**Background**
A rental firm places bending cells with sheet-metal shops for months at a time. It needs a six-axis robot arm, with a suction gripper, that takes blanks from a stack, holds them through the strokes of a press brake and lays the parts down. Units work hard, move often, and are set up by people who did not build them.

**Goals**
- Carry 125 kg at the wrist flange, gripper included, at a reach of 3 m from the turning axis to the wrist's centre.
- Turn a full circle round the base, and half a circle in 3 s at full load and reach.
- Roll the wrist at least 300° each way.
- Return to a taught point within ±0.5 mm.
- Grip oily sheets up to 35 kg and 2 × 1 m, also on edge. Keep hold if air or power fails, and report a lost grip.
- Weigh no more than 1,450 kg with the gripper, and have lifting points.

**Constraints**
- 800 units a year.
- Two shifts a day among oil mist, mill scale and knocks, at 5 to 40 °C.
- Supplied by our separate cabinet for six servo axes (400 V three-phase, 90 V for brakes, 5 V and 24 V) and by shop air at 6 bar.
- Tool flange to ISO 9409-1-125-6-M10, since renters bring other grippers.
- Cabinet cables must unplug and must not fit the wrong socket. Axis positions must survive transport.
- The arm must not fall when power goes, and a control fault must not drive base, shoulder or elbow past its travel.
- Greasing without dismantling.
- The maker has machining, gear cutting, grinding, sheet-metal, welding, moulding, printing, heat treatment and electronics assembly. Outside foundries, forges, extruders and press shops supply blanks, and catalogue houses supply drives, bearings, pneumatics and connectors.

**Design reasoning**

**Eight kilonewton-metres at the shoulder**

The reach comes first. I put the shoulder 312 mm in front of the turning axis, make the lower arm 1,075 mm and the forearm 1,635 mm, with its axis 225 mm above the elbow's. The lower arm leans 75° forward at most, so the wrist's centre gets to 312 + 1,075·sin 75° + √(1,635² + 225²) = 3,001 mm. A 2 m arm on a floor rail would also cover the cell, but the rail would have to be anchored and levelled at every renter's.

The worst load is 125 kg in the plane of the cups, 391 mm beyond the wrist's centre. At full lean it lies up to 3.08 m from the shoulder: 125 × 9.81 × 3.08 = 3.8 kN m. The arm's own weight brings that to about 8.3 kN m, an estimate until the castings are weighed. A 4.5 kW motor with 30 N m at stall, through a ratio of 225 at 80 %, gives 5.4 kN m. So the shoulder needs help.

A counterweight half a metre behind the axis would need (8,300 − 5,400) / (9.81 × 0.5 × sin 75°) = 610 kg, which the mass limit rules out. I use a spring balancer: a can that rocks on two pins behind the shoulder, with a rod pinned to the arm 240 mm from the axis. Three nested coil springs give 78 N/mm together. At 75° they are 290 mm shorter than when free and pull with 22.6 kN on a lever of 239 mm, or 5.4 kN m. The drive's hardest place is then near 30° of lean, where the springs still do little. I expect about 4.7 kN m there, against 5.4 rated.

The elbow carries 125 × 9.81 × 2.04 = 2.5 kN m of payload, and by estimate 3.8 kN m with the forearm and wrist. Its drive is rated at 4.4 kN m.

**Getting three drives to the wrist**

The payload asks 125 × 9.81 × 0.391 = 480 N m of the wrist's bending axis, and the hand's own weight roughly 40 more. Its drive gives 600. Three 9 kg motors out at the wrist would add 27 × 9.81 × 1.635 = 430 N m at the elbow, more than half of its spare torque. So the wrist motors sit at the elbow and drive three nested shafts through spur gears: a 58 mm tube, a 35 mm tube and a 17 mm bar. The outer shaft turns the reducer at the forearm's tip. The other two end in bevel gears at the wrist's centre.

The 17 mm bar would whirl at about 1,200 rpm if held only at its ends, and its motor can turn it at 2,860. Bearings between the shafts at two places cut its longest span to about 480 mm. The bar alone would then whirl near 9,000 rpm, and the whole nest, carried by the outer tube, at about 6,000 by estimate. Each shaft ends in a splined sleeve. The tip reducer's gear slides into the outer one. The wrist's neck then goes on with both driving bevels already in it, and they enter the other two.

All six axes use bought cycloidal reducers with integral main bearings. With a play of one arcminute, a reducer lets the wrist move 0.9 mm at 3 m. A planetary unit of three arcminutes would allow 2.6 mm. Even so, programs should approach the gauge from one side.

**Iron castings, with aluminium at the elbow and forearm**

Base, table, turret, lower arm, the balancer's housing and the wrist's neck and fork are ductile iron castings. The elbow housing and forearm are aluminium A356 in T6, because their weight hangs on the shoulder. The wrist hangs there too, but I keep stiffer iron round its gears' bearings. Near its root the forearm is 144 mm outside with an 11 mm wall. The still load bends it with about 2.8 kN m there, or 20 MPa.

800 a year justifies patterns and core boxes. Sand casting asks for draft, rounded corners, 3 mm of stock on machined faces, and openings that hold the cores. The lower arm is carried from one side and cranked to the left, so the forearm can swing up over the shoulder in the robot's middle plane.

Gears are 16MnCr5, cut and then case-hardened. Their teeth aren't ground afterwards, so I thin them to leave room for distortion. At the base gears that is 0.3 mm of play on a 180 mm radius, and behind the 35.61 reducer 0.16 arcmin. The connector panel, cable brackets and cable cover are laser-cut steel, and the red encoder caps are moulded.

**A full turn, with cables through the middle**

The base reducer is hollow. A steel pipe with a plastic liner of 84 mm bore takes the cables and air hose up through it. A fixed stop would cost several degrees, because a dog can't pass it. Mine is a lever that the dog lays over by 13° to either side, so both half turns are free. The shoulder lands on urethane pads and the elbow on a buffered post.

From the shoulder the harness loops to the lower arm, runs under a cover and loops again to the elbow. At the back of the base, power has a size 24 B connector and signals a 16 B, so neither takes the other's plug. Four D cells keep the encoders' counts.

The wrist's roll winds up the gripper's hose and cable. They run in 1,600 mm of corrugated conduit, with a slack bight behind the gripper's reach that pays out through two eyes.

**An oily sheet on edge**

Eight 68 mm cups stand on a 1,660 mm spine with three crossbars. Counting 60 mm of each cup at 0.8 bar, they pull 8 × 226 = 1,800 N. With friction of 0.5 they hold 900 N along the sheet. A 35 kg sheet on edge, accelerated at 3 m/s², asks 35 × 12.8 = 448 N.

Two ejectors serve four cups each. Their suction valves are open without current, and non-return valves keep the vacuum if air fails. Each has a vacuum switch on the cups' side. A rotary union carries air and signals across the flange.

**Building it and keeping it running**

I build upward: base and its reducer, table, turret, lower arm, motors, then the balancer, closed in a press. Two screws in the can's back push its rod out while the crank pin goes in. Elbow, nested shafts, forearm and wrist follow. The harness is made up on the connector panel, fed in through the base's window, and only then is the panel closed.

Every geared motor's pinion is smaller than its pilot bore, so motor and pinion come out together. Six grease baths and three balancer pins have nipples outside.

**Checked against the brief**

- 125 kg: met on still loads, by estimate. Shoulder, elbow and wrist each use 85 to 90 % of their rated torque. Heating in a full working cycle is to be tested.
- 3 m reach: met on nominal sizes, but by only 1 mm and at the shoulder's full lean. Tolerances can take that, so the forearm has to be lengthened to cover them.
- Full turn: met, ±180°, with the stop two or three degrees beyond.
- Half turn in 3 s: about 2.3 s by estimate (2,600 kg m², 7,840 N m peak, 105°/s). To be tested.
- Wrist roll: met, ±360° against 300°, but for the conduit's wear.
- ±0.5 mm: to be tested from one side. From both, play at the base alone (1.16 arcmin) takes 1.01 mm of the 1 mm allowed, a miss, so programs must approach taught points from one side.
- Sheets: the holding force is twice what 35 kg asks at a friction of 0.5. Below 0.25 it falls short, and the frame needs more or larger cups. Friction on real oil is to be tested.
- Air or power failure: the valves fall to the holding state. How long the vacuum lasts is to be tested; if too short, it needs a reservoir.
- Lost grip: a switch reports when its four cups lose vacuum. That one open cup is enough is to be tested.
- Mass: met at about 1,260 kg against 1,450. The base has threads for four M20 eyebolts; the eyebolts and a lifting pose aren't in the model yet.
- Tool flange (six M10 on 125 mm, 80 mm pilot), cabinet and air supplies, separate plugs, outside greasing: met.
- Positions in transport: kept by the cells, but for how long isn't shown. Their charge has to be set against the encoders' standby current.
- Arm held without power: every motor has a brake. The shoulder's must be specified for at least 4,700 / 225 = 21 N m. Holding at full load is to be tested.
- Travel limits: base, shoulder and elbow have hard stops, whose strength in a crash at full speed is to be tested. The base's lever must absorb ½ × 2,600 × 1.83² = 4.4 kJ; its bending has to be worked out first. The wrist relies on the controller.
- Two shifts in oil and scale at 5 to 40 °C: to be tested, after a fatigue sum for gears, springs and castings.

Some weak spots stay open. Over the whole ±360° of roll the conduit flexes on a radius of about 37 mm by estimate, tighter than such conduit is usually given, so it is a wear part where programs use it all, and the bight has to be made wider. With this long gripper the wrist can't use its full ±125° of bend: the frame can touch the conduit past about 100° and meets the forearm at about 103°. The controller must keep it below 100° with this frame; that limit isn't set yet. The unground gears leave about 1.1 arcmin of play at the flange through the last axis's train. After a crash into the base stop, the lever bends and has to be renewed.

design.py (build123d, millimetres) builds the pieces and their assembly, and ends with product, the parts list, where each made piece names the folder of its shop programs. Its other words: bodies: what moves as one, the first standing still; joins: how the copies of a body hold; joints: a tree, each at 0 in the pose drawn; stops: copies that meet at the end of a range; loops: pins that close a linkage; couples: gears, screws, belts and cables; followers: pushed along until they touch; springs: their two ends; order: each copy with the way it comes from, and how far; show: about six seconds of the product at work; stands: false if it is held, hung or bolted down; mounted: what a wall, door or bench holds; pushed: stays until it is moved on; yearly: how many are made in a year; spec: the ratings, loads, sizes and flows of such a product; drives: what moves each axis; tools: tool points with their payload; harnesses: wires and cables with their ends, holds and runs, cut to length. Part 1 of 6:

FILE: design.py
"""Six-axis long-arm robot, 125 kg at 3 m, with a suction frame for tending a press brake."""

import math
from functools import cache
from typing import NamedTuple

from build123d import *


# ---------------------------------------------------------------- Places and kinds of features

WAYS = {"+X": (1, 0, 0), "-X": (-1, 0, 0), "+Y": (0, 1, 0), "-Y": (0, -1, 0), "+Z": (0, 0, 1), "-Z": (0, 0, -1)}
PITCH = {3: 0.5, 4: 0.7, 5: 0.8, 6: 1, 8: 1.25, 10: 1.5, 12: 1.75, 16: 2, 20: 2.5, 24: 3}
CLEARANCE = {3: 3.4, 4: 4.5, 5: 5.5, 6: 6.6, 8: 9, 10: 11, 12: 13.5, 16: 17.5}
CAP_HEAD = {3: (5.5, 2.5), 4: (7, 3), 5: (8.5, 4), 6: (10, 5), 8: (13, 6), 10: (16, 8), 12: (18, 10), 16: (24, 14)}
DRAFT, FACE_DRAFT = 1.5, 1.1
STOCK = 3  # on the machined faces of castings
LEAD = 0.6  # lead-in chamfer of seats and shaft ends
EDGE_BREAK = 0.4  # round the cut faces that a hand meets
SLIP = 0.04  # a slip fit's play, off the shaft
PUSH = 0.01  # play of a bearing ring that is pushed home by hand
TIGHT, SNUG = 0.02, 0.012  # interference of large and of small bearing seats
HOME, FLIP = Location(), Rot(180, 0, 0)


def spot(way, x=0, y=0, z=0, turn=0):
    """A place on a face, with its z out of the metal."""
    along = (0, 1, 0) if "X" in way else (1, 0, 0)
    return Plane((x, y, z), along, WAYS[way]).location * Rot(0, 0, turn)


def polar(radius, angle):
    return radius * math.cos(math.radians(angle)), radius * math.sin(math.radians(angle))


def circle_of(count, diameter, start=0):
    return [polar(diameter / 2, start + 360 * k / count) for k in range(count)]


def grid_of(xs, ys):
    return [(x, y) for x in xs for y in ys]


def spread(place, points, z=0):
    return [place * Pos(x, y, z) for x, y in points]


class Seat(NamedTuple):
    """A milled face or recess. size: a diameter, or length, width and corner radius."""
    name: str
    place: Location
    size: object
    depth: float = 0
    fit: bool = False
    over: float = 12


class Groove(NamedTuple):
    """A circlip groove in a bore, from its place downward."""
    name: str
    place: Location
    d: float
    width: float
    bore: float


class BackFace(NamedTuple):
    """The ring behind a flange that its screw heads bear on."""
    name: str
    place: Location
    inner: float
    outer: float
    over: float


class Rim(NamedTuple):
    """The broken outer edges of the flat faces that lie in a place's plane."""
    name: str
    place: Location

    def on(self, part):
        return [face.outer_wire() for face in part.faces().filter_by(GeomType.PLANE) if face.is_coplanar(Plane(self.place))]


class Holes(NamedTuple):
    """Like holes. kind: drill, flat (flat floor), ream or tap. over: metal that stands above the place; point: the drill's angle."""
    name: str
    places: list
    d: float
    depth: float
    kind: str = "drill"
    over: float = 0
    point: float = 140


class Screws(NamedTuple):
    """Like cap screws. places: under their heads; grip: from there to the tapped face."""
    d: int
    length: int
    grip: float
    places: list

    def passing(self, name, over=0):
        return Holes(name, self.places, CLEARANCE[self.d], self.grip + 1, "drill", over)

    def sunk(self, name, over, d=None):
        return Holes(name, self.places, d or CAP_HEAD[self.d][0] + 2, 0, "flat", over)

    def tapped(self, name, depth=None):
        depth = depth or math.ceil(self.length - self.grip + 2 * PITCH[self.d])
        return Holes(name, [p * Pos(0, 0, -self.grip) for p in self.places], self.d, depth, "tap")


class Relief(NamedTuple):
    """A turned groove, outside or in the bore; d is the diameter of its floor."""
    d: float
    start: float
    end: float
    inside: bool = False


class Turned(NamedTuple):
    """A turned shape: its outside and its bore as (radius, z), both toward +z."""
    outside: list
    inside: list = ()
    reliefs: list = ()


def stepped(start, *steps, bore=False, edge=LEAD):
    """The outline through steps of (diameter, end), with its outer corners chamfered."""
    way, points = -1 if bore else 1, []
    for k, (d, end) in enumerate(steps):
        r, low = d / 2, d / 2 - way * edge
        rises = k == 0 or way * (d - steps[k - 1][0]) > 2 * edge
        falls = k == len(steps) - 1 or way * (d - steps[k + 1][0]) > 2 * edge
        points += [(low, start), (r, start + edge)] if rises else [(r, start)]
        points += [(r, end - edge), (low, end)] if falls else [(r, end)]
        start = end
    return points


def bored(start, *steps):
    return stepped(start, *steps, bore=True)


class Key(NamedTuple):
    """A DIN 6885 A key, and how deep it lies in its shaft."""
    width: int
    height: int
    length: int
    sunk: float


KEY_10, KEY_8, KEY_5 = Key(10, 8, 40, 5), Key(8, 7, 28, 4), Key(5, 5, 20, 3)


class Keyed(NamedTuple):
    """A key on the +x side of a shaft of diameter d, its middle at z."""
    key: Key
    d: float
    z: float

    @property
    def place(self):
        return Plane((self.d / 2 - self.key.sunk, 0, self.z), (0, 0, 1), (1, 0, 0)).location

    def way(self, start, end):
        return Keyway(self.key.width, self.d / 2 + self.key.height - self.key.sunk + 0.3, start, end)


class Keyway(NamedTuple):
    width: float
    to: float
    start: float
    end: float


class Spur(NamedTuple):
    module: float
    teeth: int
    start: float
    end: float

    @property
    def tip(self):
        return self.module * (self.teeth + 2)

    def run_out(self, start):
        """The neck that the hob runs into."""
        return Relief(self.module * (self.teeth - 2.5) - 0.2, start, self.start)


class Gear(NamedTuple):
    spur: Spur
    blank: Turned
    keyway: Keyway


class Mitre(NamedTuple):
    """One of a pair of equal bevel gears at right angles; the cones' apex is at z = 0. rim: the diameter over the heel."""
    module: float
    teeth: int
    face: float
    rim: float

    @property
    def way(self):
        return self.rim + 1.2

    def at(self, height, toe=False):
        """Radius and z of a point so many modules above the pitch cone, at the heel or the toe."""
        r, rise = self.module * self.teeth / 2, height * self.module / math.sqrt(2)
        shrink = 1 - toe * self.face / (r * math.sqrt(2))
        return (r + rise) * shrink, (r - rise) * shrink


class Bevel(NamedTuple):
    """drive: the key or the spline on its shank."""
    mitre: Mitre
    blank: Turned
    drive: object


class Folds(NamedTuple):
    """A bent strip, with an inside radius of one thickness: its legs as outside sizes along x from start, and its turns up or down."""
    thick: float
    start: float
    legs: tuple
    turns: tuple

    def allowance(self, k):
        return math.radians(abs(self.turns[k])) * 1.38 * self.thick

    def setback(self, k):
        return 2 * self.thick * math.tan(math.radians(abs(self.turns[k]) / 2))

    def flat(self, leg, along):
        """Where a point of a leg lies in the blank."""
        return self.start + sum(self.legs[:leg]) - sum(2 * self.setback(k) - self.allowance(k) for k in range(leg)) + along

    def bend(self, k):
        return self.flat(k, self.legs[k] - self.setback(k))

    @property
    def end(self):
        return self.flat(len(self.turns), self.legs[-1])


class Motor(NamedTuple):
    """A flanged servomotor: the flange's face at z = 0, the shaft toward -z."""
    side: int
    length: int
    bevel: int
    flange: int
    pilot: float
    circle: int
    screw: int
    shaft_end: int
    keyed: Keyed
    brim: int
    crown: int
    cap: int
    sockets: tuple

    @property
    def bolts(self):
        return circle_of(4, self.circle, 45)

    @property
    def cap_bolts(self):
        return circle_of(4, self.side - 16, 45)


class Reducer(NamedTuple):
    """A two-stage cycloidal reducer: the case's mounting face at z = 0, the output toward +z."""
    flange: int
    thick: int
    body: int
    back: int
    out: int
    carrier: int
    hollow: int
    sun: int
    cranks: int
    case_screw: int
    case_bolts: list
    screw: int
    circle: int
    per_post: int
    step: float
    through: bool
    gears_in_front: bool
    kg: float

    @property
    def bolts(self):
        return [polar(self.circle / 2, post + self.step * (k - (self.per_post - 1) / 2))
                for post in POSTS for k in range(self.per_post)]

    @property
    def race(self):
        return self.carrier // 22

    def level(self, share):
        return round(-self.back + share * (self.back + self.out))

    @property
    def gear_span(self):
        return (self.level(0.88), self.out) if self.gears_in_front else (-self.back, self.level(0.12))


def meshed(driver, driver_teeth, place, teeth):
    """The place of a gear, turned so that its teeth stand in the gaps of the driver's."""
    def bearing_of(own, other):
        p = (own.inverse() * other * Pos(0, 0, 10)).position
        return math.degrees(math.atan2(p.Y, p.X))
    way = -1 if driver.z_axis.is_opposite(place.z_axis, 1) else 1
    return place * Rot(0, 0, bearing_of(place, driver) + (way * bearing_of(driver, place) * driver_teeth - 180) / teeth)


# ---------------------------------------------------------------- Axes and pose

SHOULDER_OUT, SHOULDER_UP = 312, 670
ARM, ELBOW_UP, FOREARM, HAND = 1075, 225, 1635, 215
POSE = {"J1": 0, "J2": 22, "J3": 139.5, "J4": 67, "J5": 69, "J6": -59}
RANGE = {"J1": (-180, 180), "J2": (-60, 75), "J3": (-72, 150), "J4": (-360, 360), "J5": (-125, 125), "J6": (-360, 360)}

AT_ARM = Pos(SHOULDER_OUT, 0, SHOULDER_UP) * Rot(0, POSE["J2"], 0)
AT_ELBOW = AT_ARM * Pos(0, 0, ARM) * Rot(0, -POSE["J3"], 0)
AT_WRIST = AT_ELBOW * Pos(FOREARM, 0, ELBOW_UP) * Rot(POSE["J4"], 0, 0)
AT_HAND = AT_WRIST * Rot(0, -POSE["J5"], 0)
AT_TOOL = AT_HAND * spot("+X", HAND, turn=POSE["J6"])

# ---------------------------------------------------------------- Motors and reducers

ENCODER_SOCKET, WRIST_SOCKET, MAIN_SOCKET = 12, 17, 23  # M12, M17 and M23 circular connectors
SOCKET_OUT, MAIN_SOCKET_AT = 12, 160
MAIN_MOTOR = Motor(side=174, length=245, bevel=48, flange=18, pilot=114.3, circle=200, screw=12, shaft_end=-70,
                   keyed=Keyed(KEY_10, 35, -38), brim=13, crown=112, cap=38, sockets=((0, -70, ENCODER_SOCKET),))
WRIST_MOTOR = Motor(side=130, length=150, bevel=39, flange=12, pilot=110, circle=145, screw=8, shaft_end=-50,
                    keyed=Keyed(KEY_8, 24, -28), brim=11, crown=72, cap=30,
                    sockets=((0, -50, ENCODER_SOCKET), (50, 0, WRIST_SOCKET)))
CAP_WALL, CAP_CORNER, CAP_BRIM_ROUND = 2.5, 1.5, 2.5  # the radius of inside corners; the brim's round leaves the screw heads their seat

POSTS = (60, 180, 300)
RACES = (0.2, 0.8)  # the main bearings' places, as shares of the reducer's length
J1_UNIT = Reducer(flange=440, thick=30, body=383, back=35, out=83, carrier=320, hollow=138, sun=132, cranks=220,
                  case_screw=12, case_bolts=circle_of(16, 415, 101.25)[1:-1], screw=16, circle=260, per_post=4, step=16,
                  through=True, gears_in_front=False, kg=80)
J2_UNIT = Reducer(flange=368, thick=25, body=310, back=35, out=85, carrier=270, hollow=60, sun=28, cranks=140,
                  case_screw=12, case_bolts=circle_of(16, 342), screw=16, circle=216, per_post=4, step=15,
                  through=False, gears_in_front=True, kg=62)
J3_UNIT = Reducer(flange=312, thick=20, body=264, back=30, out=70, carrier=230, hollow=56, sun=22, cranks=116,
                  case_screw=10, case_bolts=circle_of(24, 288, 7.5), screw=16, circle=186, per_post=4, step=16,
                  through=False, gears_in_front=True, kg=42)
J4_UNIT = Reducer(flange=192, thick=16, body=152, back=10, out=67, carrier=138, hollow=52, sun=48, cranks=88,
                  case_screw=8, case_bolts=circle_of(12, 175, 15), screw=8, circle=120, per_post=7, step=16,
                  through=False, gears_in_front=False, kg=9)
WRIST_UNIT = Reducer(flange=192, thick=16, body=146, back=20, out=41, carrier=124, hollow=42, sun=26, cranks=70,
                     case_screw=8, case_bolts=circle_of(8, 175, 22.5), screw=10, circle=98, per_post=3, step=22,
                     through=True, gears_in_front=False, kg=8.5)
JACK_HOLES = circle_of(2, 175, 90)  # M6, in the wrist reducers' flanges
RATIO = {"J1": 35.61, "J2": 225, "J3": 201, "J4": 36.57, "J5": 56, "J6": 57}


def motor_screws(motor, *places):
    length = {8: 25, 12: 35}[motor.screw]
    return Screws(motor.screw, length, motor.flange, [p for place in places for p in spread(place, motor.bolts, motor.flange)])


def cap_screws(motor, *places):
    return Screws(4, 20, motor.brim, [p for place in places for p in spread(place, motor.cap_bolts, motor.length + motor.brim)])


def pinion(motor, spur, hub, start):
    """A pinion in its motor's coordinates: keyed on the shaft, and drawn onto its end by a bolt."""
    mouth = -10
    steps = [(hub, spur.start)] * (start < spur.start) + [(spur.tip, spur.end), (hub, mouth)]
    bore = bored(start, (CLEARANCE[8], motor.shaft_end), (motor.keyed.d, mouth))
    way = motor.keyed.way(motor.keyed.z - motor.keyed.key.length / 2 - 2, mouth)
    run_out = Relief(2 * way.to + 1.4, way.start - 5, way.start, inside=True)  # for the slotting tool
    return Gear(spur, Turned(stepped(start, *steps), bore, [run_out]), way)


# ---------------------------------------------------------------- Base and J1

FOOT, FOOT_THICK = (760, 620, 70), 34
ANCHORS = grid_of((-335, 335), (-205, 205)) + grid_of((-255, 255), (-268, 268))  # eight M20 floor bolts
EYEBOLTS = grid_of((-185, 185), (-280, 280))  # four M20, to lift the robot
BASE_TOP, BASE_RIM = 190, 4
BARREL = [(0, 0), (300, 0), (296, 60, 30), (215, 165), (190, BASE_TOP + BASE_RIM + STOCK), (0, BASE_TOP + BASE_RIM + STOCK)]
BARREL_ROOM = [(0, -40), (275, -40), (278, -STOCK), (275, 52, 30), (200, 148, 20), (46, 148), (44, 240), (0, 240)]
BOX_BACK, BOX_WIDE, BOX_HIGH = -400, 320, 215
PANEL_AT = spot("-X", BOX_BACK, 0, 115)
PANEL, PANEL_THICK, PANEL_WINDOW = (300, 186, 8), 4, (256, 140, 15)
PANEL_BOLTS = grid_of((-139, 0, 139), (-82, 82))

J1_AT = spot("-Z", z=BASE_TOP + J1_UNIT.out)
PIPE_AT = spot("+Z", z=BASE_TOP)
PIPE_D, PIPE_BORE, PIPE_LONG, PIPE_FLANGE, PIPE_BOLTS = 100, 90, 198, 8, circle_of(4, 118, 45)
PIPE_O_RING, PIPE_O_RING_AT = (95, 2.5), -6
PIPE = Turned(stepped(-12, (PIPE_D - 0.1, 0), (132, PIPE_FLANGE), (PIPE_D, PIPE_LONG)), bored(-12, (PIPE_BORE, PIPE_LONG)),
              [Relief(PIPE_D - 4, PIPE_O_RING_AT - 1.7, PIPE_O_RING_AT + 1.7)])
PIPE_DRAINS = circle_of(4, 118, 112.5)  # one of them stands over the base's outlet
PIPE_BUSH = Turned(stepped(-14, (PIPE_D - 1, -12), (PIPE_BORE - 0.4, PIPE_LONG + 3)),  # a liner, its collar caught under the pipe
                   stepped(-14, (84, PIPE_LONG + 3), bore=True, edge=1.8))
J1_WHEEL_AT = spot("+Z", z=320)
J1_WHEEL, J1_WHEEL_BORE, J1_WHEEL_BOLTS = Spur(3, 120, 0, 24), 130, circle_of(6, 158)
J1_WHEEL_WEB, J1_WHEEL_HOLES = (98, 160, 7), circle_of(6, 256, 30)  # the web's radii, and the depth of its recesses
J1_PINION = pinion(MAIN_MOTOR, Spur(3, 24, -168, -138), 54, -168)
J1_OFFSET = J1_WHEEL.module * (J1_WHEEL.teeth + J1_PINION.spur.teeth) / 2
J1_MOTOR_AT = spot("+Z", 0, -J1_OFFSET, 485, turn=-90)
J1_BEARING_UP, J1_SEAL_UP = 350, 372
J1_FOOT_BEARING_UP, J1_FLOAT = 276, 0.3  # the centre gear stands on a bearing in the carrier; the one in the table floats
PINION_WELL = [(0, 289), (58, 289, 14), (60, 360), (0, 360)]

# ---------------------------------------------------------------- Table, turret and J2

DECK, DECK_MIDDLE, DECK_TOP, PAD_TOP = 660, 365, 380, 390
FRONT_FOOT, REAR_FOOT, REAR_PAD_TOP = (150, 330, -235, 45), (-273, -158, -125, 100), 428
PAD_POCKETS = [(-255, -176, -104, -8), (-255, -191, 30, 58)]
BRACKET_FOOT = (-225, -60, 215, 355)
TURRET_PARTING = -72
BOSS_R, BOSS_MOUTH, BOSS_FLOOR, J2_FACE = 226, -175, -80, -5
J2_AT = spot("+Y", SHOULDER_OUT, J2_FACE, SHOULDER_UP)
J2_MOTOR_AT = spot("-Y", SHOULDER_OUT, BOSS_FLOOR, SHOULDER_UP)
WALL = [(-270, 446, 8), (-160, 446, 8), (-150, 535, 45), (130, 535, 45), (158, 415, 8), (260, 415, 8), (260, 886, 8),
        (215, 874, 60), (-10, 797, 300), (-147, 792, 15), (-270, 535, 40)]
WALL_OUTSIDE, WALL_INSIDE = -120, -55
CHIN = [(155, 405, 10), (345, 405, 10), (440, 500, 10), (165, 560, 10)]
TRUNNION_X, BALANCER_Y, EAR_R = -275, 110, 56
EAR = [(-258, 791, 15), (-140, 791, 10), (-140, 530, 10), (-250, 530, 20), (-345, 678, EAR_R - 2), (-278, 735, 30)]
EAR_SPAN, EAR_THICK = 190, 30
BRACKET = [(-222, 405, 8), (-64, 405, 8), (-120, 520, 150), (-300, 820, EAR_R - 2), (-345, 650, EAR_R - 2), (-245, 495, 120)]
WALL_HOLES = [(-123, 753), (-226, 542)]

# ---------------------------------------------------------------- Lower arm and J3

# Sections: height, back, front, inner side, outer side, corner radius
ARM_ROWS = [(20, -186, 186, 40, 226, 30), (140, -146, 192, 40, 236, 34), (260, -98, 197, 52, 262, 38),
            (380, -90, 192, 78, 286, 38), (500, -92, 180, 110, 304, 36), (620, -97, 166, 144, 318, 34),
            (740, -101, 157, 170, 324, 32), (860, -108, 150, 179, 324, 30), (980, -122, 124, 182, 322, 30)]
ARM_WALL, ARM_WINDOWS, ARM_WINDOW = 14, (558, 652), 76
HUB_R, HUB_IN, HUB_OUT, HUB_WEB, HUB_RECESS = 197, 26, 235, 110, 300
HEAD_R, HEAD_IN, HEAD_OUT, HEAD_WEB, HEAD_RECESS = 160, 176, 330, 240, 250
J3_FACE = 142
J2_ON_ARM, J3_ON_ARM = spot("+Y", y=J2_FACE), spot("+Y", 0, J3_FACE, ARM)
CRANK, CRANK_LAG = 240, 4
CRANK_X, CRANK_Z = polar(CRANK, 180 + CRANK_LAG)
LUG_R, LUG_GAP, LUG_THICK = 38, 46, 30
ARM_PAD_AT = spot("-Y", 62, 169, 815)
ARM_BOSS_AT = spot("-Y", 74, 60, 317)

# ---------------------------------------------------------------- Balancer

AT_CRANK = AT_ARM * Pos(CRANK_X, BALANCER_Y, CRANK_Z)
PULL = AT_CRANK.position - Vector(TRUNNION_X, BALANCER_Y, SHOULDER_UP)
AT_CAN = Plane((TRUNNION_X, BALANCER_Y, SHOULDER_UP), (0, 1, 0), PULL).location
AT_ROD = AT_CAN * Pos(0, 0, PULL.length)
CAN_R, CAN_BORE, CAN_RIM, CAN_BACK, CAN_FRONT, CAN_PORT = 143, 262, 156, -205, 270, 90
CAN_BOSS, CAN_BOSS_D = 158, 92
PIN_D, PIN_BEARING, PIN_BEARING_WIDE = 40, 47, 20
PIN_BOLTS, PIN_HEAD = circle_of(3, 57, 90), 10
TRUNNION_PIN = Turned(stepped(-53.7, (PIN_D - TIGHT, 0), (88, PIN_HEAD), edge=1))
CRANK_PIN = Turned(stepped(-96, (PIN_D - TIGHT, 0), (72, PIN_HEAD), edge=1))
TRUNNIONS = [spot("-Y", TRUNNION_X, BALANCER_Y - EAR_SPAN, SHOULDER_UP), spot("+Y", TRUNNION_X, BALANCER_Y + EAR_SPAN, SHOULDER_UP)]
CRANK_PIN_AT = spot("+Y", CRANK_X, BALANCER_Y + 48, CRANK_Z)
END_CAP_AT, END_CAP_BOLTS, END_CAP_THICK = spot("-Z", z=CAN_BACK), circle_of(4, 116), 10
CAN_BREATHERS, COVER_BREATHERS = circle_of(8, 120, 22.5), circle_of(4, 203, 45)
CAN_PLUG_AT = spot("-Z", 36, 102, CAN_BACK + 13)
# Under the cap, two M12 x 70 jacking screws bear on the spring disc, 3.9 kN each, and hold the rod out while the crank pin is fitted or drawn.
# Without them the disc lands on the can's iron shoulder, and the rod's tail stays clear in the cap's recess
CAN_JACKS = circle_of(2, 116, 45)
END_CAP = Turned(stepped(-6, (CAN_PORT - 0.1, 0), (140, END_CAP_THICK), edge=1), [*bored(-6, (50, 3))[:2], (25, 3), (0, 3)])
ROD_D, ROD_THREAD, EYE_NECK, EYE_R, EYE_THICK, DISC_DOWN = 40, 24, 85, 36, 44, -497
ROD = Turned(stepped(DISC_DOWN - 46, (ROD_THREAD, DISC_DOWN + 10), (ROD_D - 0.06, -EYE_NECK), (ROD_THREAD, 36 - EYE_NECK), edge=1.5))
ROD_THREADS = (31, 32)
SPRING_DISC = Turned(stepped(-20, (254, 0), (126, 10), edge=1), bored(-20, (ROD_THREAD + 0.5, 10)))
BUSH_AT, BUSH_D, BUSH_LONG = spot("-Z", z=190), 50, 60
BUSH = Turned(stepped(-BUSH_LONG, (BUSH_D + 0.09, 0), (60, 5)), bored(-BUSH_LONG, (ROD_D + 0.1, 5)))  # pressing closes the bore by 0.08
WIPER = (ROD_D - 0.06, BUSH_D, 5)
SPRING_FREE = 500
SPRING_FITTED = round(CAN_FRONT - PULL.length - DISC_DOWN, 2)
# Three nested springs, wound right and left in turn, with closed and ground ends; none sees over 670 MPa
OUTER_SPRING, INNER_SPRING, CORE_SPRING = (250, 22, 5.75), (200, 18, 7.25), (158, 15, 9.5)  # outside, wire, working coils

# ---------------------------------------------------------------- Elbow and forearm

J3_AT, J3_MOTOR_AT = spot("+Y", y=J3_FACE), spot("-Y", y=82, turn=-90)
ELBOW_BOSS_R, CASE_BACK, CASE_FLOOR, CASE_FRONT, CASE_MOUTH = 155, 118, 142, 250, 170
CASE = [(-146, 82, 28), (166, 82, 28), (166, 325, 45), (120, 368, 45), (-146, 368, 28)]
CASE_ROOM = [(-117, 98, 24), (90, 98, 14), (90, 163, 14), (139, 166, 24), (139, 318, 30), (108, 350, 30), (-117, 350, 24)]
CASE_POCKET, CASE_POCKET_LONG = (70, 122, 98, 126, 12), 20  # cores out the corner where web and haunch meet the case
CASE_RIGHT, CASE_LEFT = -141, 161
PINION_ROOM, PINION_ROOM_END = 94, 219
# The web from the J3 boss to the gear case, and the haunch that blends it into the case's back between the motors
WEB_ROWS = [(50, 83, 140, -144, 130), (175, 86, 137, -118, 127), (CASE_FRONT - 8, 89, 134, -50, 124)]  # sections: x, right, left, bottom, top
WEB_FLARE = [(10, 100), (12, 84), (84, 78, 36), (92, -45), (131, -45), (136, 72, 24), (160, 92), (160, 100)]  # y, z: it widens under the case
WEB_CLAMPS = [(160, -95), (218, -40)]  # x, z of the bolts that hold it in the milling fixture
HAUNCH_RIGHT, HAUNCH_TOP, HAUNCH_BLEND = 6, 158, 25
HAUNCH = [(-30, 97, 5), (125, 97), (125, HAUNCH_TOP), (CASE_BACK + 0.5, HAUNCH_TOP), (116, 133, HAUNCH_BLEND), (-30, 140, 5)]  # x, z
HAUNCH_PLAN = [(-40, 84), (70, 66, 90), (116, HAUNCH_RIGHT), (130, HAUNCH_RIGHT), (130, 165), (100, 165), (75, 141), (-40, 141)]
MOTOR_OFFSET = 96
MOTOR_BEARINGS = {"J4": 135, "J5": 0, "J6": 225}
MOTOR_TURNS = {"J4": 180, "J5": 90, "J6": 90}
WRIST_MOTOR_AT = {axis: Pos(0, *polar(MOTOR_OFFSET, angle)) * spot("-X", CASE_BACK, 0, ELBOW_UP, MOTOR_TURNS[axis])
                  for axis, angle in MOTOR_BEARINGS.items()}
J3_STOP_AT = spot("+Y", 200, CASE_LEFT, 128)
ALONG_FOREARM = spot("+X", z=ELBOW_UP)
FOREARM_END, FOREARM_FLANGE = 1360, 20
FOREARM_SKIN = [(121, CASE_FRONT - 11), (121, CASE_FRONT + 20, 4), (88, CASE_FRONT + 34, 25), (72, 420, 300), (69, 1150, 900),
                (78, 1290, 200), (82, 1326, 12), (101, 1338, 5), (101, FOREARM_END + 5)]
FOREARM_ROOM = [(49, 170), (49, 292), (70, 312, 10), (61, 420, 300), (58, 1150, 900), (68, 1300), (68, 1440)]
FOREARM_PADS, FOREARM_PAD_TOP = (400, 570, 1102, 1235), 82
FOREARM_SIDE_PAD = (1198, 1234, -81, -64)
J4_AT = ALONG_FOREARM * Pos(0, 0, FOREARM_END)

# Gears, shafts and bearings, with z along the forearm from the J3 axis
WRIST_PINIONS = {"J4": pinion(WRIST_MOTOR, Spur(2, 24, -91, -71), 40, -91),
                 "J5": pinion(WRIST_MOTOR, Spur(2, 32, -69, -49), 40, -69),
                 "J6": pinion(WRIST_MOTOR, Spur(2, 40, -47, -27), 40, -59)}
# Each shaft ends in a hardened sleeve, welded on, that slides over a spline; J6's enters 10 before J5's, so one is found at a time
SPLINES = {"J4": Spur(1.25, 40, 1293, 1318), "J5": Spur(1, 28, 1535, 1555), "J6": Spur(0.6, 22, 1490, 1520)}
SLEEVES = {"J4": (64, 54, 48), "J5": (38, 31, 26.5), "J6": (22, 15.5, 12.6)}  # outside, bore of the neck, bore of the spline
SLEEVE_SOCKET, SLEEVE_NECK, SPLINE_PLAY = 8, 20, 0.02  # the neck keeps the weld's heat from the hardened spline
TUBES = {axis: (*size, SPLINES[axis].start - SLEEVE_NECK)  # outside, bore, start, end; honed cylinder tube, and bar for J6
         for axis, size in (("J4", (58, 47, 240)), ("J5", (35, 26, 182)), ("J6", (17, 0, 148)))}
TUBE_PLAY = {"J4": 0, "J5": SLIP, "J6": SLIP}  # ground off, for the steady bearings to slide along
TUBE_KEYS = {axis: Keyed(KEY_5, d, start + 14) for axis, (d, bore, start, end) in TUBES.items()}
TUBE_SEATS, SHRINK_FIT = {"J4": (57.8, 284), "J5": (34.8, 216), "J6": (16.8, 180)}, 0.03  # bore of the wheel, end of the seat
STEADIES = (630, 1060)  # sealed bearings between the three shafts, which lift their whirling speed above 6000 rpm
SEAL_PLATE_AT, SEAL_PLATE_D, SHAFT_SEAL = J4_AT * Pos(0, 0, -25), 144, (60, 75, 8)  # keeps the wrist's grease out of the forearm
SEAL_PLATE = Turned(stepped(-12, (92, 0), (SEAL_PLATE_D - SLIP, 7), (90, 12)), bored(-12, (78 - TIGHT, -1), (70, 3), (SHAFT_SEAL[1], 12)))
# A second seal, in the nose of the hollow J4 input gear, closes its bore; it runs on a hardened race that is wider than the J5 sleeve, so its lip passes that
INNER_SEAL, INNER_SEAL_AT, SEAL_RACE_WIDE = (40, 47, 4), FOREARM_END + J4_UNIT.out + 2, 17
SEAL_SQUEEZE = 0.15  # the press allowance of DIN 3760, by which this seal turns with the gear
WAVE_SPRING = (96, 104.4, 1, 3)  # bore, outside, strip, fitted height: it holds the stack of wheels and bearings against the case's floor
J4_SPUR, J5_SPUR, J6_SPUR = Spur(2, 72, 190, 208), Spur(2, 64, 168, 186), Spur(2, 56, 146, 164)
WRIST_WHEELS = {
    "J4": Gear(J4_SPUR, Turned(stepped(190, (J4_SPUR.tip, 208), (82, 250), (75 + TIGHT, 282)),
                               bored(190, (72 - TIGHT, 202), (66, 204), (53, 240), (TUBE_SEATS["J4"][0], 282))), TUBE_KEYS["J4"].way(204, 282)),
    "J5": Gear(J5_SPUR, Turned(stepped(168, (J5_SPUR.tip, 186), (55, 190), (50 - PUSH, 214)),
                               bored(168, (55 - TIGHT, 178), (50, 179), (28, 182), (TUBE_SEATS["J5"][0], 214))), TUBE_KEYS["J5"].way(179, 214)),
    "J6": Gear(J6_SPUR, Turned(stepped(132, (35 + TIGHT, 142), (40, 146), (J6_SPUR.tip, 164), (40, 168), (35 - PUSH, 177.5)),
                               bored(132, (14, 148), (TUBE_SEATS["J6"][0], 177.5))), TUBE_KEYS["J6"].way(132, 177.5))}

# ---------------------------------------------------------------- Wrist

J4_ON_WRIST = spot("+X", FOREARM_END - FOREARM)
NECK_FACE = FOREARM_END - FOREARM + J4_UNIT.out
NECK_FLANGE_R, NECK_FLANGE = 76, 14
NECK_ROWS = [(-200, -49, 49, -50, 50, 44), (-150, -46, 46, -50, 50, 39), (-100, -43, 43, -50, 50, 35),
             (-50, -42, 42, -50, 50, 34), (0, -42, 42, -50, 50, 34)]
NECK_ROOM, DRUM_R, DRUM_FLANGE_R, DRUM_RIGHT, DRUM_LEFT = 55, 50, 69, -56, 60
DRUM_FLANGE_END, DRUM_STEP, DRUM_BOSS_R = -24, 24, 36
NECK_BOLTS = [(y, z) for y, z in J4_UNIT.bolts if y < DRUM_RIGHT - 3 or y > DRUM_FLANGE_END and abs(z) > DRUM_BOSS_R]  # where a driver passes the drum
NECK_RECESS_AT, NECK_RECESS = Pos(-150, 0, 42), (36, 30, 5)
J5_AT, J6_AT = spot("+Y", y=-93), spot("+X", 158)
J5_ON_WRIST, J6_ON_TOOL = J5_AT * Rot(0, 0, 60), Pos(0, 0, J6_AT.position.X - HAND) * Rot(0, 0, 30)
J5_CARRIER_FACE = -J5_AT.position.Y - WRIST_UNIT.out
FORK_R, FORK_RIGHT, FORK_LEFT = 98, -58, 62
CHEEK_SPUR = Spur(2, 46, 86, 100)
LAY_X = CHEEK_SPUR.module * CHEEK_SPUR.teeth
CHEEK_R, CHEEK_ROOM_R, CHEEK_FLOOR, CHEEK_FACE, CHEEK_COVER = 64, 51, 84, 110, 5
CHEEK_AT = spot("+Y", LAY_X / 2, CHEEK_FACE)
CHEEK_BOLTS = [(side * (LAY_X / 2 + x), y) for side in (-1, 1) for x, y in (polar(57, -45), polar(57, 45))] + [(0, -57), (0, 57)]
LARGE_MITRE, SMALL_MITRE = Mitre(2.75, 20, 9, 57.6), Mitre(2.5, 16, 9, 42.4)
LARGE_SEAT, SMALL_SEAT, FINAL_SEAT = 36, 32, 26  # from the apex to the first bearing
LARGE_BEARING, SMALL_BEARING, BEVEL_BEARING_WIDE = (40, 62), (25, 47), 12
SHIM = 0.5  # behind each bevel's head, picked at assembly for 0.1 of backlash
CIRCLIP, SHAFT_CIRCLIP = (49.5, 1.75), (14.3, 1)  # groove diameter and thickness: DIN 472 47 and DIN 471 15


def bevel(mitre, steps, drive, bore=(), reliefs=()):
    """A bevel gear on its shank, which runs through steps of (diameter, end). The large ones are dished to clear the small."""
    (r, z), rim = mitre.at(1), mitre.rim / 2
    head = [mitre.at(1, toe=True), (rim, z * rim / r), (rim, z + r - rim), mitre.at(-1.6)]
    shank = stepped(head[-1][1], *steps)
    outside = head + [(steps[0][0] / 2, head[-1][1])] + shank[2:]
    dish = mitre.at(-1.6, toe=True)
    inside = [(head[0][0] - 0.4, head[0][1]), (dish[0] - 0.4, dish[1]), *(bored(dish[1], *bore) or [(0, dish[1])])]
    return Bevel(mitre, Turned(outside, inside * (mitre is LARGE_MITRE), reliefs), drive)


# The J6 driving bevel runs in the J5 one, on two needle cages and a needle thrust bearing
J5_TAIL, J6_TAIL = (spline._replace(start=FOREARM - spline.end, end=FOREARM - spline.start) for spline in (SPLINES["J5"], SPLINES["J6"]))
THRUST_BEARING, THRUST_AT, NEEDLE_CAGE, SUPPORT_WASHER = (15.1, 28, 4), SMALL_MITRE.at(-1.6)[1] + SLIP, (15, 19 - TIGHT, 13), (15.1, 22, 1.5)
THRUST_FLOOR, CLIP_AT = THRUST_AT + THRUST_BEARING[2] + SHIM, J5_TAIL.end + SLIP + SUPPORT_WASHER[2]
CAGES_AT = (THRUST_FLOOR + 0.3, J5_TAIL.end - NEEDLE_CAGE[2] - 0.3)
J5_DRIVER = bevel(LARGE_MITRE, [(47, LARGE_SEAT - SHIM), (40 + SNUG, 62), (J5_TAIL.tip, J5_TAIL.end)], J5_TAIL,
                  [(THRUST_BEARING[1] + 0.2, THRUST_FLOOR), (19, CAGES_AT[0] + NEEDLE_CAGE[2] + 0.3), (16, CAGES_AT[1] - 0.3), (19, J5_TAIL.end)],
                  [J5_TAIL.run_out(66)])
J5_DRIVEN = bevel(LARGE_MITRE, [(47, LARGE_SEAT - SHIM), (40 + SNUG, 48), (24, 53), (15 - TIGHT, 81)], Keyed(KEY_5, 15, 67))
J6_DRIVER = bevel(SMALL_MITRE, [(15 - TIGHT, 105), (J6_TAIL.tip, J6_TAIL.end)], J6_TAIL,
                  reliefs=[Relief(SHAFT_CIRCLIP[0], CLIP_AT, CLIP_AT + SHAFT_CIRCLIP[1] + 0.1), J6_TAIL.run_out(105)])
CROSS_BEVEL = bevel(SMALL_MITRE, [(31, SMALL_SEAT - SHIM), (25 + SNUG, 55), (15 - TIGHT, CHEEK_SPUR.end - 1)], Keyed(KEY_5, 15, 71))
J6_DRIVEN = bevel(SMALL_MITRE, [(31, FINAL_SEAT - SHIM), (25 + SNUG, 39), (15 - TIGHT, 68)], Keyed(KEY_5, 15, 54))
CHEEK_HUB = SMALL_SEAT + 2 * BEVEL_BEARING_WIDE
CHEEK_GEAR = Gear(CHEEK_SPUR, Turned(stepped(CHEEK_HUB, (30, CHEEK_SPUR.start), (CHEEK_SPUR.tip, CHEEK_SPUR.end)),
                                     bored(CHEEK_HUB, (15, CHEEK_SPUR.end))), CROSS_BEVEL.drive.way(CHEEK_HUB, CHEEK_SPUR.end))
# The fork's cheek runs on a hollow trunnion, pressed into the neck, that also holds the cross shaft's bearings: so the cheek gears keep their centres
CHEEK_BEARING, CHEEK_SEAL = (60, 78, 10), (60, 72, 8)
CHEEK_BEARING_AT = CHEEK_FLOOR - CHEEK_BEARING[2]
CHEEK_SEAL_AT = CHEEK_BEARING_AT - CHEEK_SEAL[2] - 0.5
J5_TRUNNION = Turned(stepped(SMALL_SEAT, (CHEEK_BEARING[0] + 2 * TIGHT, DRUM_LEFT), (CHEEK_BEARING[0] - PUSH, CHEEK_FLOOR)),
                     bored(SMALL_SEAT, (SMALL_BEARING[1] + TIGHT, CHEEK_FLOOR)),  # pressing closes the bore by 0.02
                     [Relief(CIRCLIP[0], CHEEK_HUB, CHEEK_HUB + CIRCLIP[1] + 0.1, inside=True)])
J5_JOURNAL, J6_JOURNAL = 94, 85  # each driven bevel's second bearing, on its sun gear in the reducer's carrier
J5_COVER_AT, J5_COVER_RIM, J5_COVER_TOP = spot("-Y", y=J5_AT.position.Y), 10, 33
J5_COVER = Turned([(95, 0), (96, 1), (96, 9), (95, J5_COVER_RIM), (80, J5_COVER_RIM), (79, 27), (73, J5_COVER_TOP)],
                  bored(0, (WRIST_UNIT.body, 22), (8.5, J5_COVER_TOP)))
# ISO 9409-1-125-6-M10 tool flange
TOOL_BOLTS, TOOL_DOWEL, FLANGE_THICK = circle_of(6, 125), polar(62.5, 30), 16
TOOL_FLANGE = Turned(stepped(-FLANGE_THICK - 4, (WRIST_UNIT.hollow - 0.06, -FLANGE_THICK), (160, 0)), [(0, -8), (40, -8), *bored(-8, (80, 0))[2:]])

# Clocking of the turning parts, each in mesh with the one before
J1_ROTOR_AT = meshed(J1_WHEEL_AT, J1_WHEEL.teeth, J1_MOTOR_AT, J1_PINION.spur.teeth)
AT_SHAFTS = AT_WRIST * spot("+X", -FOREARM)
AT_DRIVERS = AT_WRIST * spot("-X")
AT_J5_DRIVEN = meshed(AT_DRIVERS, LARGE_MITRE.teeth, AT_WRIST * spot("-Y"), LARGE_MITRE.teeth)
AT_CROSS = meshed(AT_DRIVERS, SMALL_MITRE.teeth, AT_WRIST * spot("+Y"), SMALL_MITRE.teeth)
AT_LAY = meshed(AT_CROSS, CHEEK_SPUR.teeth, AT_HAND * spot("+Y", LAY_X), CHEEK_SPUR.teeth)
AT_J6_DRIVEN = meshed(AT_LAY, SMALL_MITRE.teeth, AT_HAND * spot("+X", LAY_X), SMALL_MITRE.teeth)
AT_MAIN_MOTORS = [J1_MOTOR_AT, J2_MOTOR_AT, AT_ELBOW * J3_MOTOR_AT]
AT_MAIN_ROTORS = [J1_ROTOR_AT, *AT_MAIN_MOTORS[1:]]
AT_WRIST_MOTORS = [AT_ELBOW * place for place in WRIST_MOTOR_AT.values()]
AT_WRIST_ROTORS = [meshed(AT_SHAFTS, WRIST_WHEELS[axis].spur.teeth, AT_ELBOW * place, WRIST_PINIONS[axis].spur.teeth)
                   for axis, place in WRIST_MOTOR_AT.items()]

# ---------------------------------------------------------------- Stops, zero gauges, grease ports and dowels

# J1: a dog under the table lays a lever over, so that both half turns are free; in a crash the lever bends, and is renewed
LEVER_AT, LEVER_THICK, LEVER_SWING, LEVER_POCKET, LEVER_LONG = spot("+X", 282.5, 0, 140), 25, 13, 90, 190
LEVER_BOLT, LEVER_BOLT_AT = (24, 50, 20, 27), LEVER_AT * Pos(0, 0, LEVER_THICK + 0.5)  # ISO 7379: shoulder and thread, each with its length
LEVER_LUG, LEVER_LUG_TOP = (248, 316, -76, 76), 235
J1_DOG = ((300, -321, -229, 12), (360, -324, -226, 36))  # sections: height, back, front, half width
# J2: two dogs on the arm's hub come flat against pads on a lug that is cast with the table
DOG_Y, DOG_WIDE, DOG_HIGH = 204, 60, 72
J2_DOGS = ((264, 13), (-230, -124))  # reach and underside
BUFFER_PAD, BUFFER_THICK, BUFFER_BOLTS, J2_LUG_TOP = (50, 70, 4), 12, [(0, -27), (0, 27)], 468
BUFFERS_AT = [Pos(SHOULDER_OUT, DOG_Y, SHOULDER_UP) * Rot(0, limit + 2 * way, 0) * Pos(0, 0, under) * Rot(0, -way * DRAFT, 0)
              * Pos(reach - 28 * way, 0, -BUFFER_THICK) for (reach, under), limit, way in zip(J2_DOGS, RANGE["J2"][::-1], (1, -1))]
# J3: a post, pressed deep into the gear case, meets the arm's front and a dog behind its head
STOP_HIGH, STOP_D, STOP_SUNK, BUFFER_D = 80, 50, 60, 64
STOP_POST = Turned(stepped(-STOP_SUNK, (STOP_D + 0.06, STOP_HIGH - 8), (BUFFER_D - 8, STOP_HIGH)), bored(-STOP_SUNK, (12, STOP_HIGH)))
J3_DOG = (-258, ARM - 45 - DOG_HIGH)
# At each axis's zero, a gauge with two pins enters a reamed hole in both links; the encoders are set there
GAUGE_HOLES = {"base": [spot("+X", 310, -58, 222)], "table": [spot("+X", FRONT_FOOT[1], -58, 355)],
               "turret": [spot("+X", SHOULDER_OUT + BOSS_R - 1, -25, SHOULDER_UP)], "arm": [spot("+X", HUB_R, 48), spot("-X", -HEAD_R, 225, ARM)],
               "elbow": [spot("-X", -ELBOW_BOSS_R, 96)], "forearm": [spot("+Y", FOREARM_END - 10, 101, ELBOW_UP)],
               "neck": [spot("+Y", NECK_FACE + 6, NECK_FLANGE_R), spot("+Z", 0, -40, DRUM_FLANGE_R)],
               "fork": [spot("+Z", 0, -68, FORK_R), spot("-Y", 149, -FORK_R)], "flange": [spot("-X", -80, 0, -FLANGE_THICK / 2)]}
# Six baths, each filled at a nipple until grease comes out at its plug; the forearm's plug drains what passes its seals
GREASE_IN = {"table": spot("+Z", -110, 110, DECK_TOP - 1), "turret": J2_MOTOR_AT * Pos(0, 118),
             "elbow": J3_MOTOR_AT * Pos(108, 0), "case": spot("+Y", 180, CASE_LEFT, 200),
             "cheek": CHEEK_AT * Pos(0, 38, CHEEK_COVER), "wrist": J4_AT * spot("-X", -100, 0, -14)}
GREASE_OUT = {"base": spot("+Y", PIPE_DRAINS[0][0], 226, 170), "hub": spot("+Y", y=HUB_WEB), "head": spot("+Y", 0, HEAD_WEB, ARM),
              "forearm": ALONG_FOREARM * spot("-X", -82, 0, 1300), "cover": Pos(0, 0, J5_COVER_TOP),
              "case": spot("-X", CASE_BACK, 30, 325), "flange": Rot(0, 0, 150) * spot("+X", 80, 0, -FLANGE_THICK / 2)}
CARRIER_DRAIN, SUN_SCREW_WAY = polar(50, 120), Pos(0, 0, -8)  # through the wrist carriers, and through the tool flange
# A dowel and a diamond pin under the turret, and another such pair under the bracket, hold the balancer's trunnions in line
DOWEL_D, DOWEL_LONG = 10, 20
DIAMOND_D, DIAMOND_LAND, DIAMOND_WAIST = 9.94, 2, 8.5  # the head bears on two lands only, and takes up 0.14 either way in the holes' distance
DIAMOND_SHANK, DIAMOND_SEAT = 8, 12  # the shank is pressed into a hole this deep, until the head seats
FOOT_DOWELS = [spot("+Z", 272, -207, PAD_TOP), spot("+Z", -250, 11, REAR_PAD_TOP), *spread(HOME, grid_of([-142], (232, 338)), PAD_TOP)]

# ---------------------------------------------------------------- Gripper: z out of the flange, y along the spine

# At 0.8 bar of vacuum the eight cups pull 1800 N, and their tread holds 900 N along an oily sheet: twice what 35 kg asks on edge at 3 m/s2
PLATE, PLATE_THICK = (170, 290, 15), 15
UNION_D, UNION_HIGH, UNION_RING = 160, 35, 190  # rotary union for air and signals
UNION_BOSSES = [Rot(0, 0, turn) * spot("+X", UNION_RING / 2 + 6, 0, 10) for turn in (-7, 7)]
UNION_INLET, UNION_SOCKET = (boss * Rot(55, 0, 0) for boss in UNION_BOSSES)  # angled back along the wrist
UNION_OUTLETS, UNION_LEADS = ([Rot(0, 0, turn + side) * spot("+X", UNION_D / 2, 0, 27) for side in (0, 180)] for turn in (0, -14))
PLATE_AT = Pos(0, 0, UNION_HIGH)
SPINE, SPINE_WALL, SPINE_LONG = 40, 4, 1660
SPINE_UP = UNION_HIGH + PLATE_THICK
BAR_UP = SPINE_UP + SPINE
SPINE_ENDS = [spot(way, 0, side * SPINE_LONG / 2, SPINE_UP + SPINE / 2) for way, side in (("-Y", -1), ("+Y", 1))]
BAR, BAR_THICK, BARS_AT = (530, 40), 10, (-810, 0, 810)
BACKING, BACKING_THICK, BACKING_BOLTS = (190, 30), 15, [(-82, 0), (82, 0)]
BAR_BOLTS, SPINE_BOLTS = [(-9, 0), (9, 0)], grid_of([0], (-125, -85, 85, 125))
CUP_OUT, SPINE_CUPS = 245, [(0, -400), (0, 400)]
CUPS = grid_of((-CUP_OUT, CUP_OUT), BARS_AT) + SPINE_CUPS
STEM_UP, STEM_HIGH, STEM_D, STEM_PORT = BAR_UP + BAR_THICK, 52, 25, 29
STEM = Turned(stepped(0, (STEM_D, STEM_HIGH)))
STEM_FLAT = 3  # 16 wide, under the whole of the fitting's sealing ring
STEM_PORT_AT = spot("+X", STEM_D / 2 - STEM_FLAT, 0, STEM_PORT)
STEMS_AT = [Pos(x, y, STEM_UP) * Rot(0, 0, (90 + math.copysign(90, x)) if x else -math.copysign(90, y)) for x, y in CUPS]
CUP_D, CUP_HIGH = 68, 24
EJECTOR, EJECTOR_HIGH, EJECTOR_BOLTS = (44, 64, 3), 30, [(-14, -24), (14, 24)]
EJECTORS_AT = [Rot(0, 0, turn) * Pos(48, 102, SPINE_UP) for turn in (0, 180)]

# ---------------------------------------------------------------- Valve plate: x along the forearm, y up, z to the right

VALVE_PLATE_AT, VALVE_PLATE_THICK = spot("-Y", y=CASE_RIGHT), 6
VALVE_PLATE = [(112, -80, 8), (372, -80, 8), (372, 190, 8), (330, 235, 8), (298, 235, 8), (298, 338, 8), (112, 338, 8)]
VALVE_PLATE_BOLTS = [(140, 112), (195, 112), (140, 228), (228, 250)]
AT_VALVES = AT_ELBOW * VALVE_PLATE_AT
BOX_AT, BOX, BOX_DEEP, BOX_WALL, LID_DEEP = Pos(226, 6, VALVE_PLATE_THICK), (182, 156, 6), 88, 3, 24
BOX_BOLTS, LID_BOLTS = grid_of((-68, 68), (-54, 54)), grid_of((-83, 83), (-70, 70))
GLANDS_AT = [spot("-X", -BOX[0] / 2, 40, 60), *(spot("+Y", x, BOX[1] / 2, 50) for x in (-34, -60)), spot("+X", BOX[0] / 2, 40, 66)]
BOARD, BOARD_THICK, BOARD_BOLTS, BOARD_UP = (90, 70, 3), 1.6, grid_of((-40, 40), (-30, 30)), 10
BOARD_AT = Pos(-8, -22, BOX_WALL + BOARD_UP)
ISLAND_AT, ISLAND, ISLAND_BOLTS = Pos(268, 168, VALVE_PLATE_THICK), (116, 104, 4), [(-52, -42), (-52, 46), (52, -42), (52, 6)]
VALVES = (-33, -11, 11, 33)
REGULATOR_AT, REGULATOR_BOLTS = Pos(268, 298, VALVE_PLATE_THICK), [(-16, 28), (16, 28)]
SWITCH_AT, SWITCH_BOLTS = Pos(172, 298, VALVE_PLATE_THICK), [(-11.5, -24), (11.5, 24)]
GUIDE_AT, GUIDE, GUIDE_LONG, GUIDE_BOLTS = spot("+Z", 372, 58, VALVE_PLATE_THICK, 180), (30, 50, 3), 240, [(17, -90), (17, 90)]

HOSE_SIDE, STRAPS, STRAP, HOSE_BUNDLE = 152, ((535, 71.6), (965, 69.8)), (20, 1.5), 20  # STRAPS: place and radius
SADDLE_AT, SADDLE, SADDLE_HIGH = spot("+Z", FOREARM_PADS[2], -12, ELBOW_UP + FOREARM_PAD_TOP), (35, 110), 25
SADDLE_BOLTS = [(0, -8), (0, 32)]
RACK_AT, RACK_THICK = ALONG_FOREARM * Pos(0, 0, FOREARM_PADS[2] + SADDLE[0] / 2), 6
RACK = [(20, 84, 3), (20, 108, 3), (-108, 108, 20), (-108, -62, 8), (-76, -62, 8), (-76, 84, 45)]
RACK_BOLTS, COUPLINGS = [(-50, 96), (0, 96)], [(-92, z) for z in (78, 38, -2, -42)]
# The wrist's hose and cable go back under the forearm to a bight of corrugated conduit, behind the gripper's reach. From there the conduit slides
# forward through two eyes to a clamp on the neck. The bight pays out the turn that J4 winds on, and its spring draws that back, so the conduit
# keeps close to the arm. A last clamp ends a loop beside J5
HOSE_CLAMP, CONDUIT_CLAMP, CLAMP_WIDE, CLAMP_WALL = (13, 17), (23, 22), 16, 2  # each clamp's bore, and its distance from the screw
CONDUIT, GUIDES, BIGHT_END = 17, (760, FOREARM_PADS[2]), 410
# The neck's clamp stands on a bracket that aims the conduit in toward the forearm, the way it winds on
CONDUIT_AIM, CONDUIT_SEAT_OUT, CONDUIT_BRACKET_WIDE = 35, 20, 26
CONDUIT_BRACKET = Folds(6, -CONDUIT_BRACKET_WIDE / 2, (38, 120, CONDUIT_SEAT_OUT + CONDUIT_BRACKET_WIDE / 2), (90, CONDUIT_AIM - 90))
CONDUIT_KNEE = Pos(CONDUIT_BRACKET.start + CONDUIT_BRACKET.legs[0] - CONDUIT_BRACKET.thick, 0, CONDUIT_BRACKET.legs[1])
CONDUIT_SEAT = CONDUIT_KNEE * Rot(0, -CONDUIT_AIM, 0) * Pos(CONDUIT_SEAT_OUT, 0)
GUIDE_EYE, GUIDE_EYE_UP, GUIDE_EYE_STUD = (40, 72), 35, (20, 30)  # DIN 580 M20
GUIDE_EYES, FOREARM_CLAMPS = [spot("+Y", x, 80, ELBOW_UP) for x in GUIDES], [spot("-Z", x, 0, ELBOW_UP - 76, 180) for x in GUIDES[::-1]]
NECK_CLAMP, CHEEK_CLAMP = spot("+Y", -140, 55), CHEEK_AT * Pos(20, -HOSE_CLAMP[1], CHEEK_COVER)

# ---------------------------------------------------------------- Connector panel

PANEL_FACE = PANEL_AT * Pos(0, 0, PANEL_THICK)
SOCKETS, SOCKET_CUTOUTS = [(-88, 0), (-24, 0)], [(36, 112, 3), (36, 86, 3)]  # size 24 B for power and 16 B for signals: neither takes the other's plug
SOCKET_BOLTS = [grid_of((-16, 16), (-long / 2 - 9, long / 2 + 9)) for wide, long, corner in SOCKET_CUTOUTS]
BATTERY_AT, BATTERY_BOX, BATTERY_BOLTS = (68, 16), (76, 76, 6), grid_of((-44, 44), (-30, 30))
AIR_INLET, EARTH_STUD = (44, -48), (96, -48)
EARTH_LUG_AT, EARTH_LUG_THICK, EARTH_WASHER = -7.6, 1, 0.8  # the socket's lug and the strap's are clamped between two nuts
BASE_EARTH_AT = spot("-X", -248.5, 90, 158)  # the strap's other end, on a face inside the base that is kept free of paint

# ---------------------------------------------------------------- Cable brackets and the arm's cover

TIE, TIE_WIDE, TIE_OUT, TIE_BOLTS = Folds(3, -9, (30, 40, 44), (90, -90)), 40, 48, [(0, -12), (0, 12)]
NOTCH, NECK = (12, 24, 3), 18
TABLE_TIES = [spot("+Z", *polar(radius, angle), DECK_TOP - 1, turn) for radius, angle, turn in ((135, 66, 90), (102, -135, -135), (102, -45, -45))]
ARM_BOSSES, ARM_BOSS_HALF = [(296, 340), (335, 490), (335, 720)], 68  # face and height; half of their length
ARM_TIE = spot("+Y", 0, *ARM_BOSSES[0], turn=-90)
ELBOW_TIE = spot("-X", CASE_BACK, 82, 323)
TIE_ARM, TIE_ARM_WIDE, TIE_ARM_OUT, TIE_ARM_BOLTS = Folds(6, -30, (92, 200), (90,)), 26, 185, [(-20, 0), (20, 0)]
TIE_ARM_AT = Pos(8, 0) * Rot(0, 0, 90) * FLIP
COVER, COVER_LONG, COVER_TONGUE = Folds(2, -68, (32, 42, 76, 42, 32), (90, -90, -90, 90)), 246, 155
COVER_AT = spot("+Y", 0, ARM_BOSSES[1][0], (ARM_BOSSES[1][1] + ARM_BOSSES[2][1]) / 2, turn=180)
COVER_BOLTS = grid_of((-56, 56), (-115, 115))
OUTRIGGER, OUTRIGGER_OUT, OUTRIGGER_BOLTS = Folds(4, -10, (59, 134), (90,)), 119, [(0, -46), (0, -4)]
OUTRIGGER_AT = spot("+Y", 228, CASE_LEFT, 290, turn=-90)
HOSE_TIE, HOSE_TIE_SLOT = (278, 232), (10, 5, 2.5)

# ---------------------------------------------------------------- Screws, each set in the coordinates of its link

# All cap screws are class 12.9; by friction, each reducer's flanges hold 1.7 times the peak torque or more
PANEL_SCREWS = Screws(6, 16, PANEL_THICK, spread(PANEL_AT, PANEL_BOLTS, PANEL_THICK))
EARTH_SCREW = Screws(8, 12, EARTH_LUG_THICK + EARTH_WASHER, [BASE_EARTH_AT * Pos(0, 0, EARTH_LUG_THICK + EARTH_WASHER)])
PIPE_SCREWS = Screws(6, 20, PIPE_FLANGE, spread(PIPE_AT, PIPE_BOLTS, PIPE_FLANGE))
J1_CARRIER_SCREWS = Screws(16, 120, 96, spread(PIPE_AT, J1_UNIT.bolts, 96))
J1_WHEEL_SCREWS = Screws(8, 25, 15, spread(HOME, J1_WHEEL_BOLTS, 15))
J1_CASE_SCREWS = Screws(12, 100, 80, [p * FLIP for p in spread(J1_AT, J1_UNIT.case_bolts, -80)])
FOOT_GRIP, FRONT_ROWS, REAR_COLUMNS, REAR_ROWS, BRACKET_COLUMNS, BRACKET_ROWS = 26, (-207, 20), (-212, -178), (11, 45, 78), (-198, -86), (238, 332)
FRONT_FOOT_SCREWS = Screws(16, 50, FOOT_GRIP, spread(HOME, grid_of((175, 240, 305), FRONT_ROWS), PAD_TOP + FOOT_GRIP))
REAR_BOLTS = [*grid_of(REAR_COLUMNS, REAR_ROWS[:1]), *zip(REAR_COLUMNS[::-1], REAR_ROWS[1:])]  # clear of the balancer's swing
REAR_FOOT_SCREWS = Screws(16, 50, FOOT_GRIP, spread(HOME, REAR_BOLTS, REAR_PAD_TOP + FOOT_GRIP))
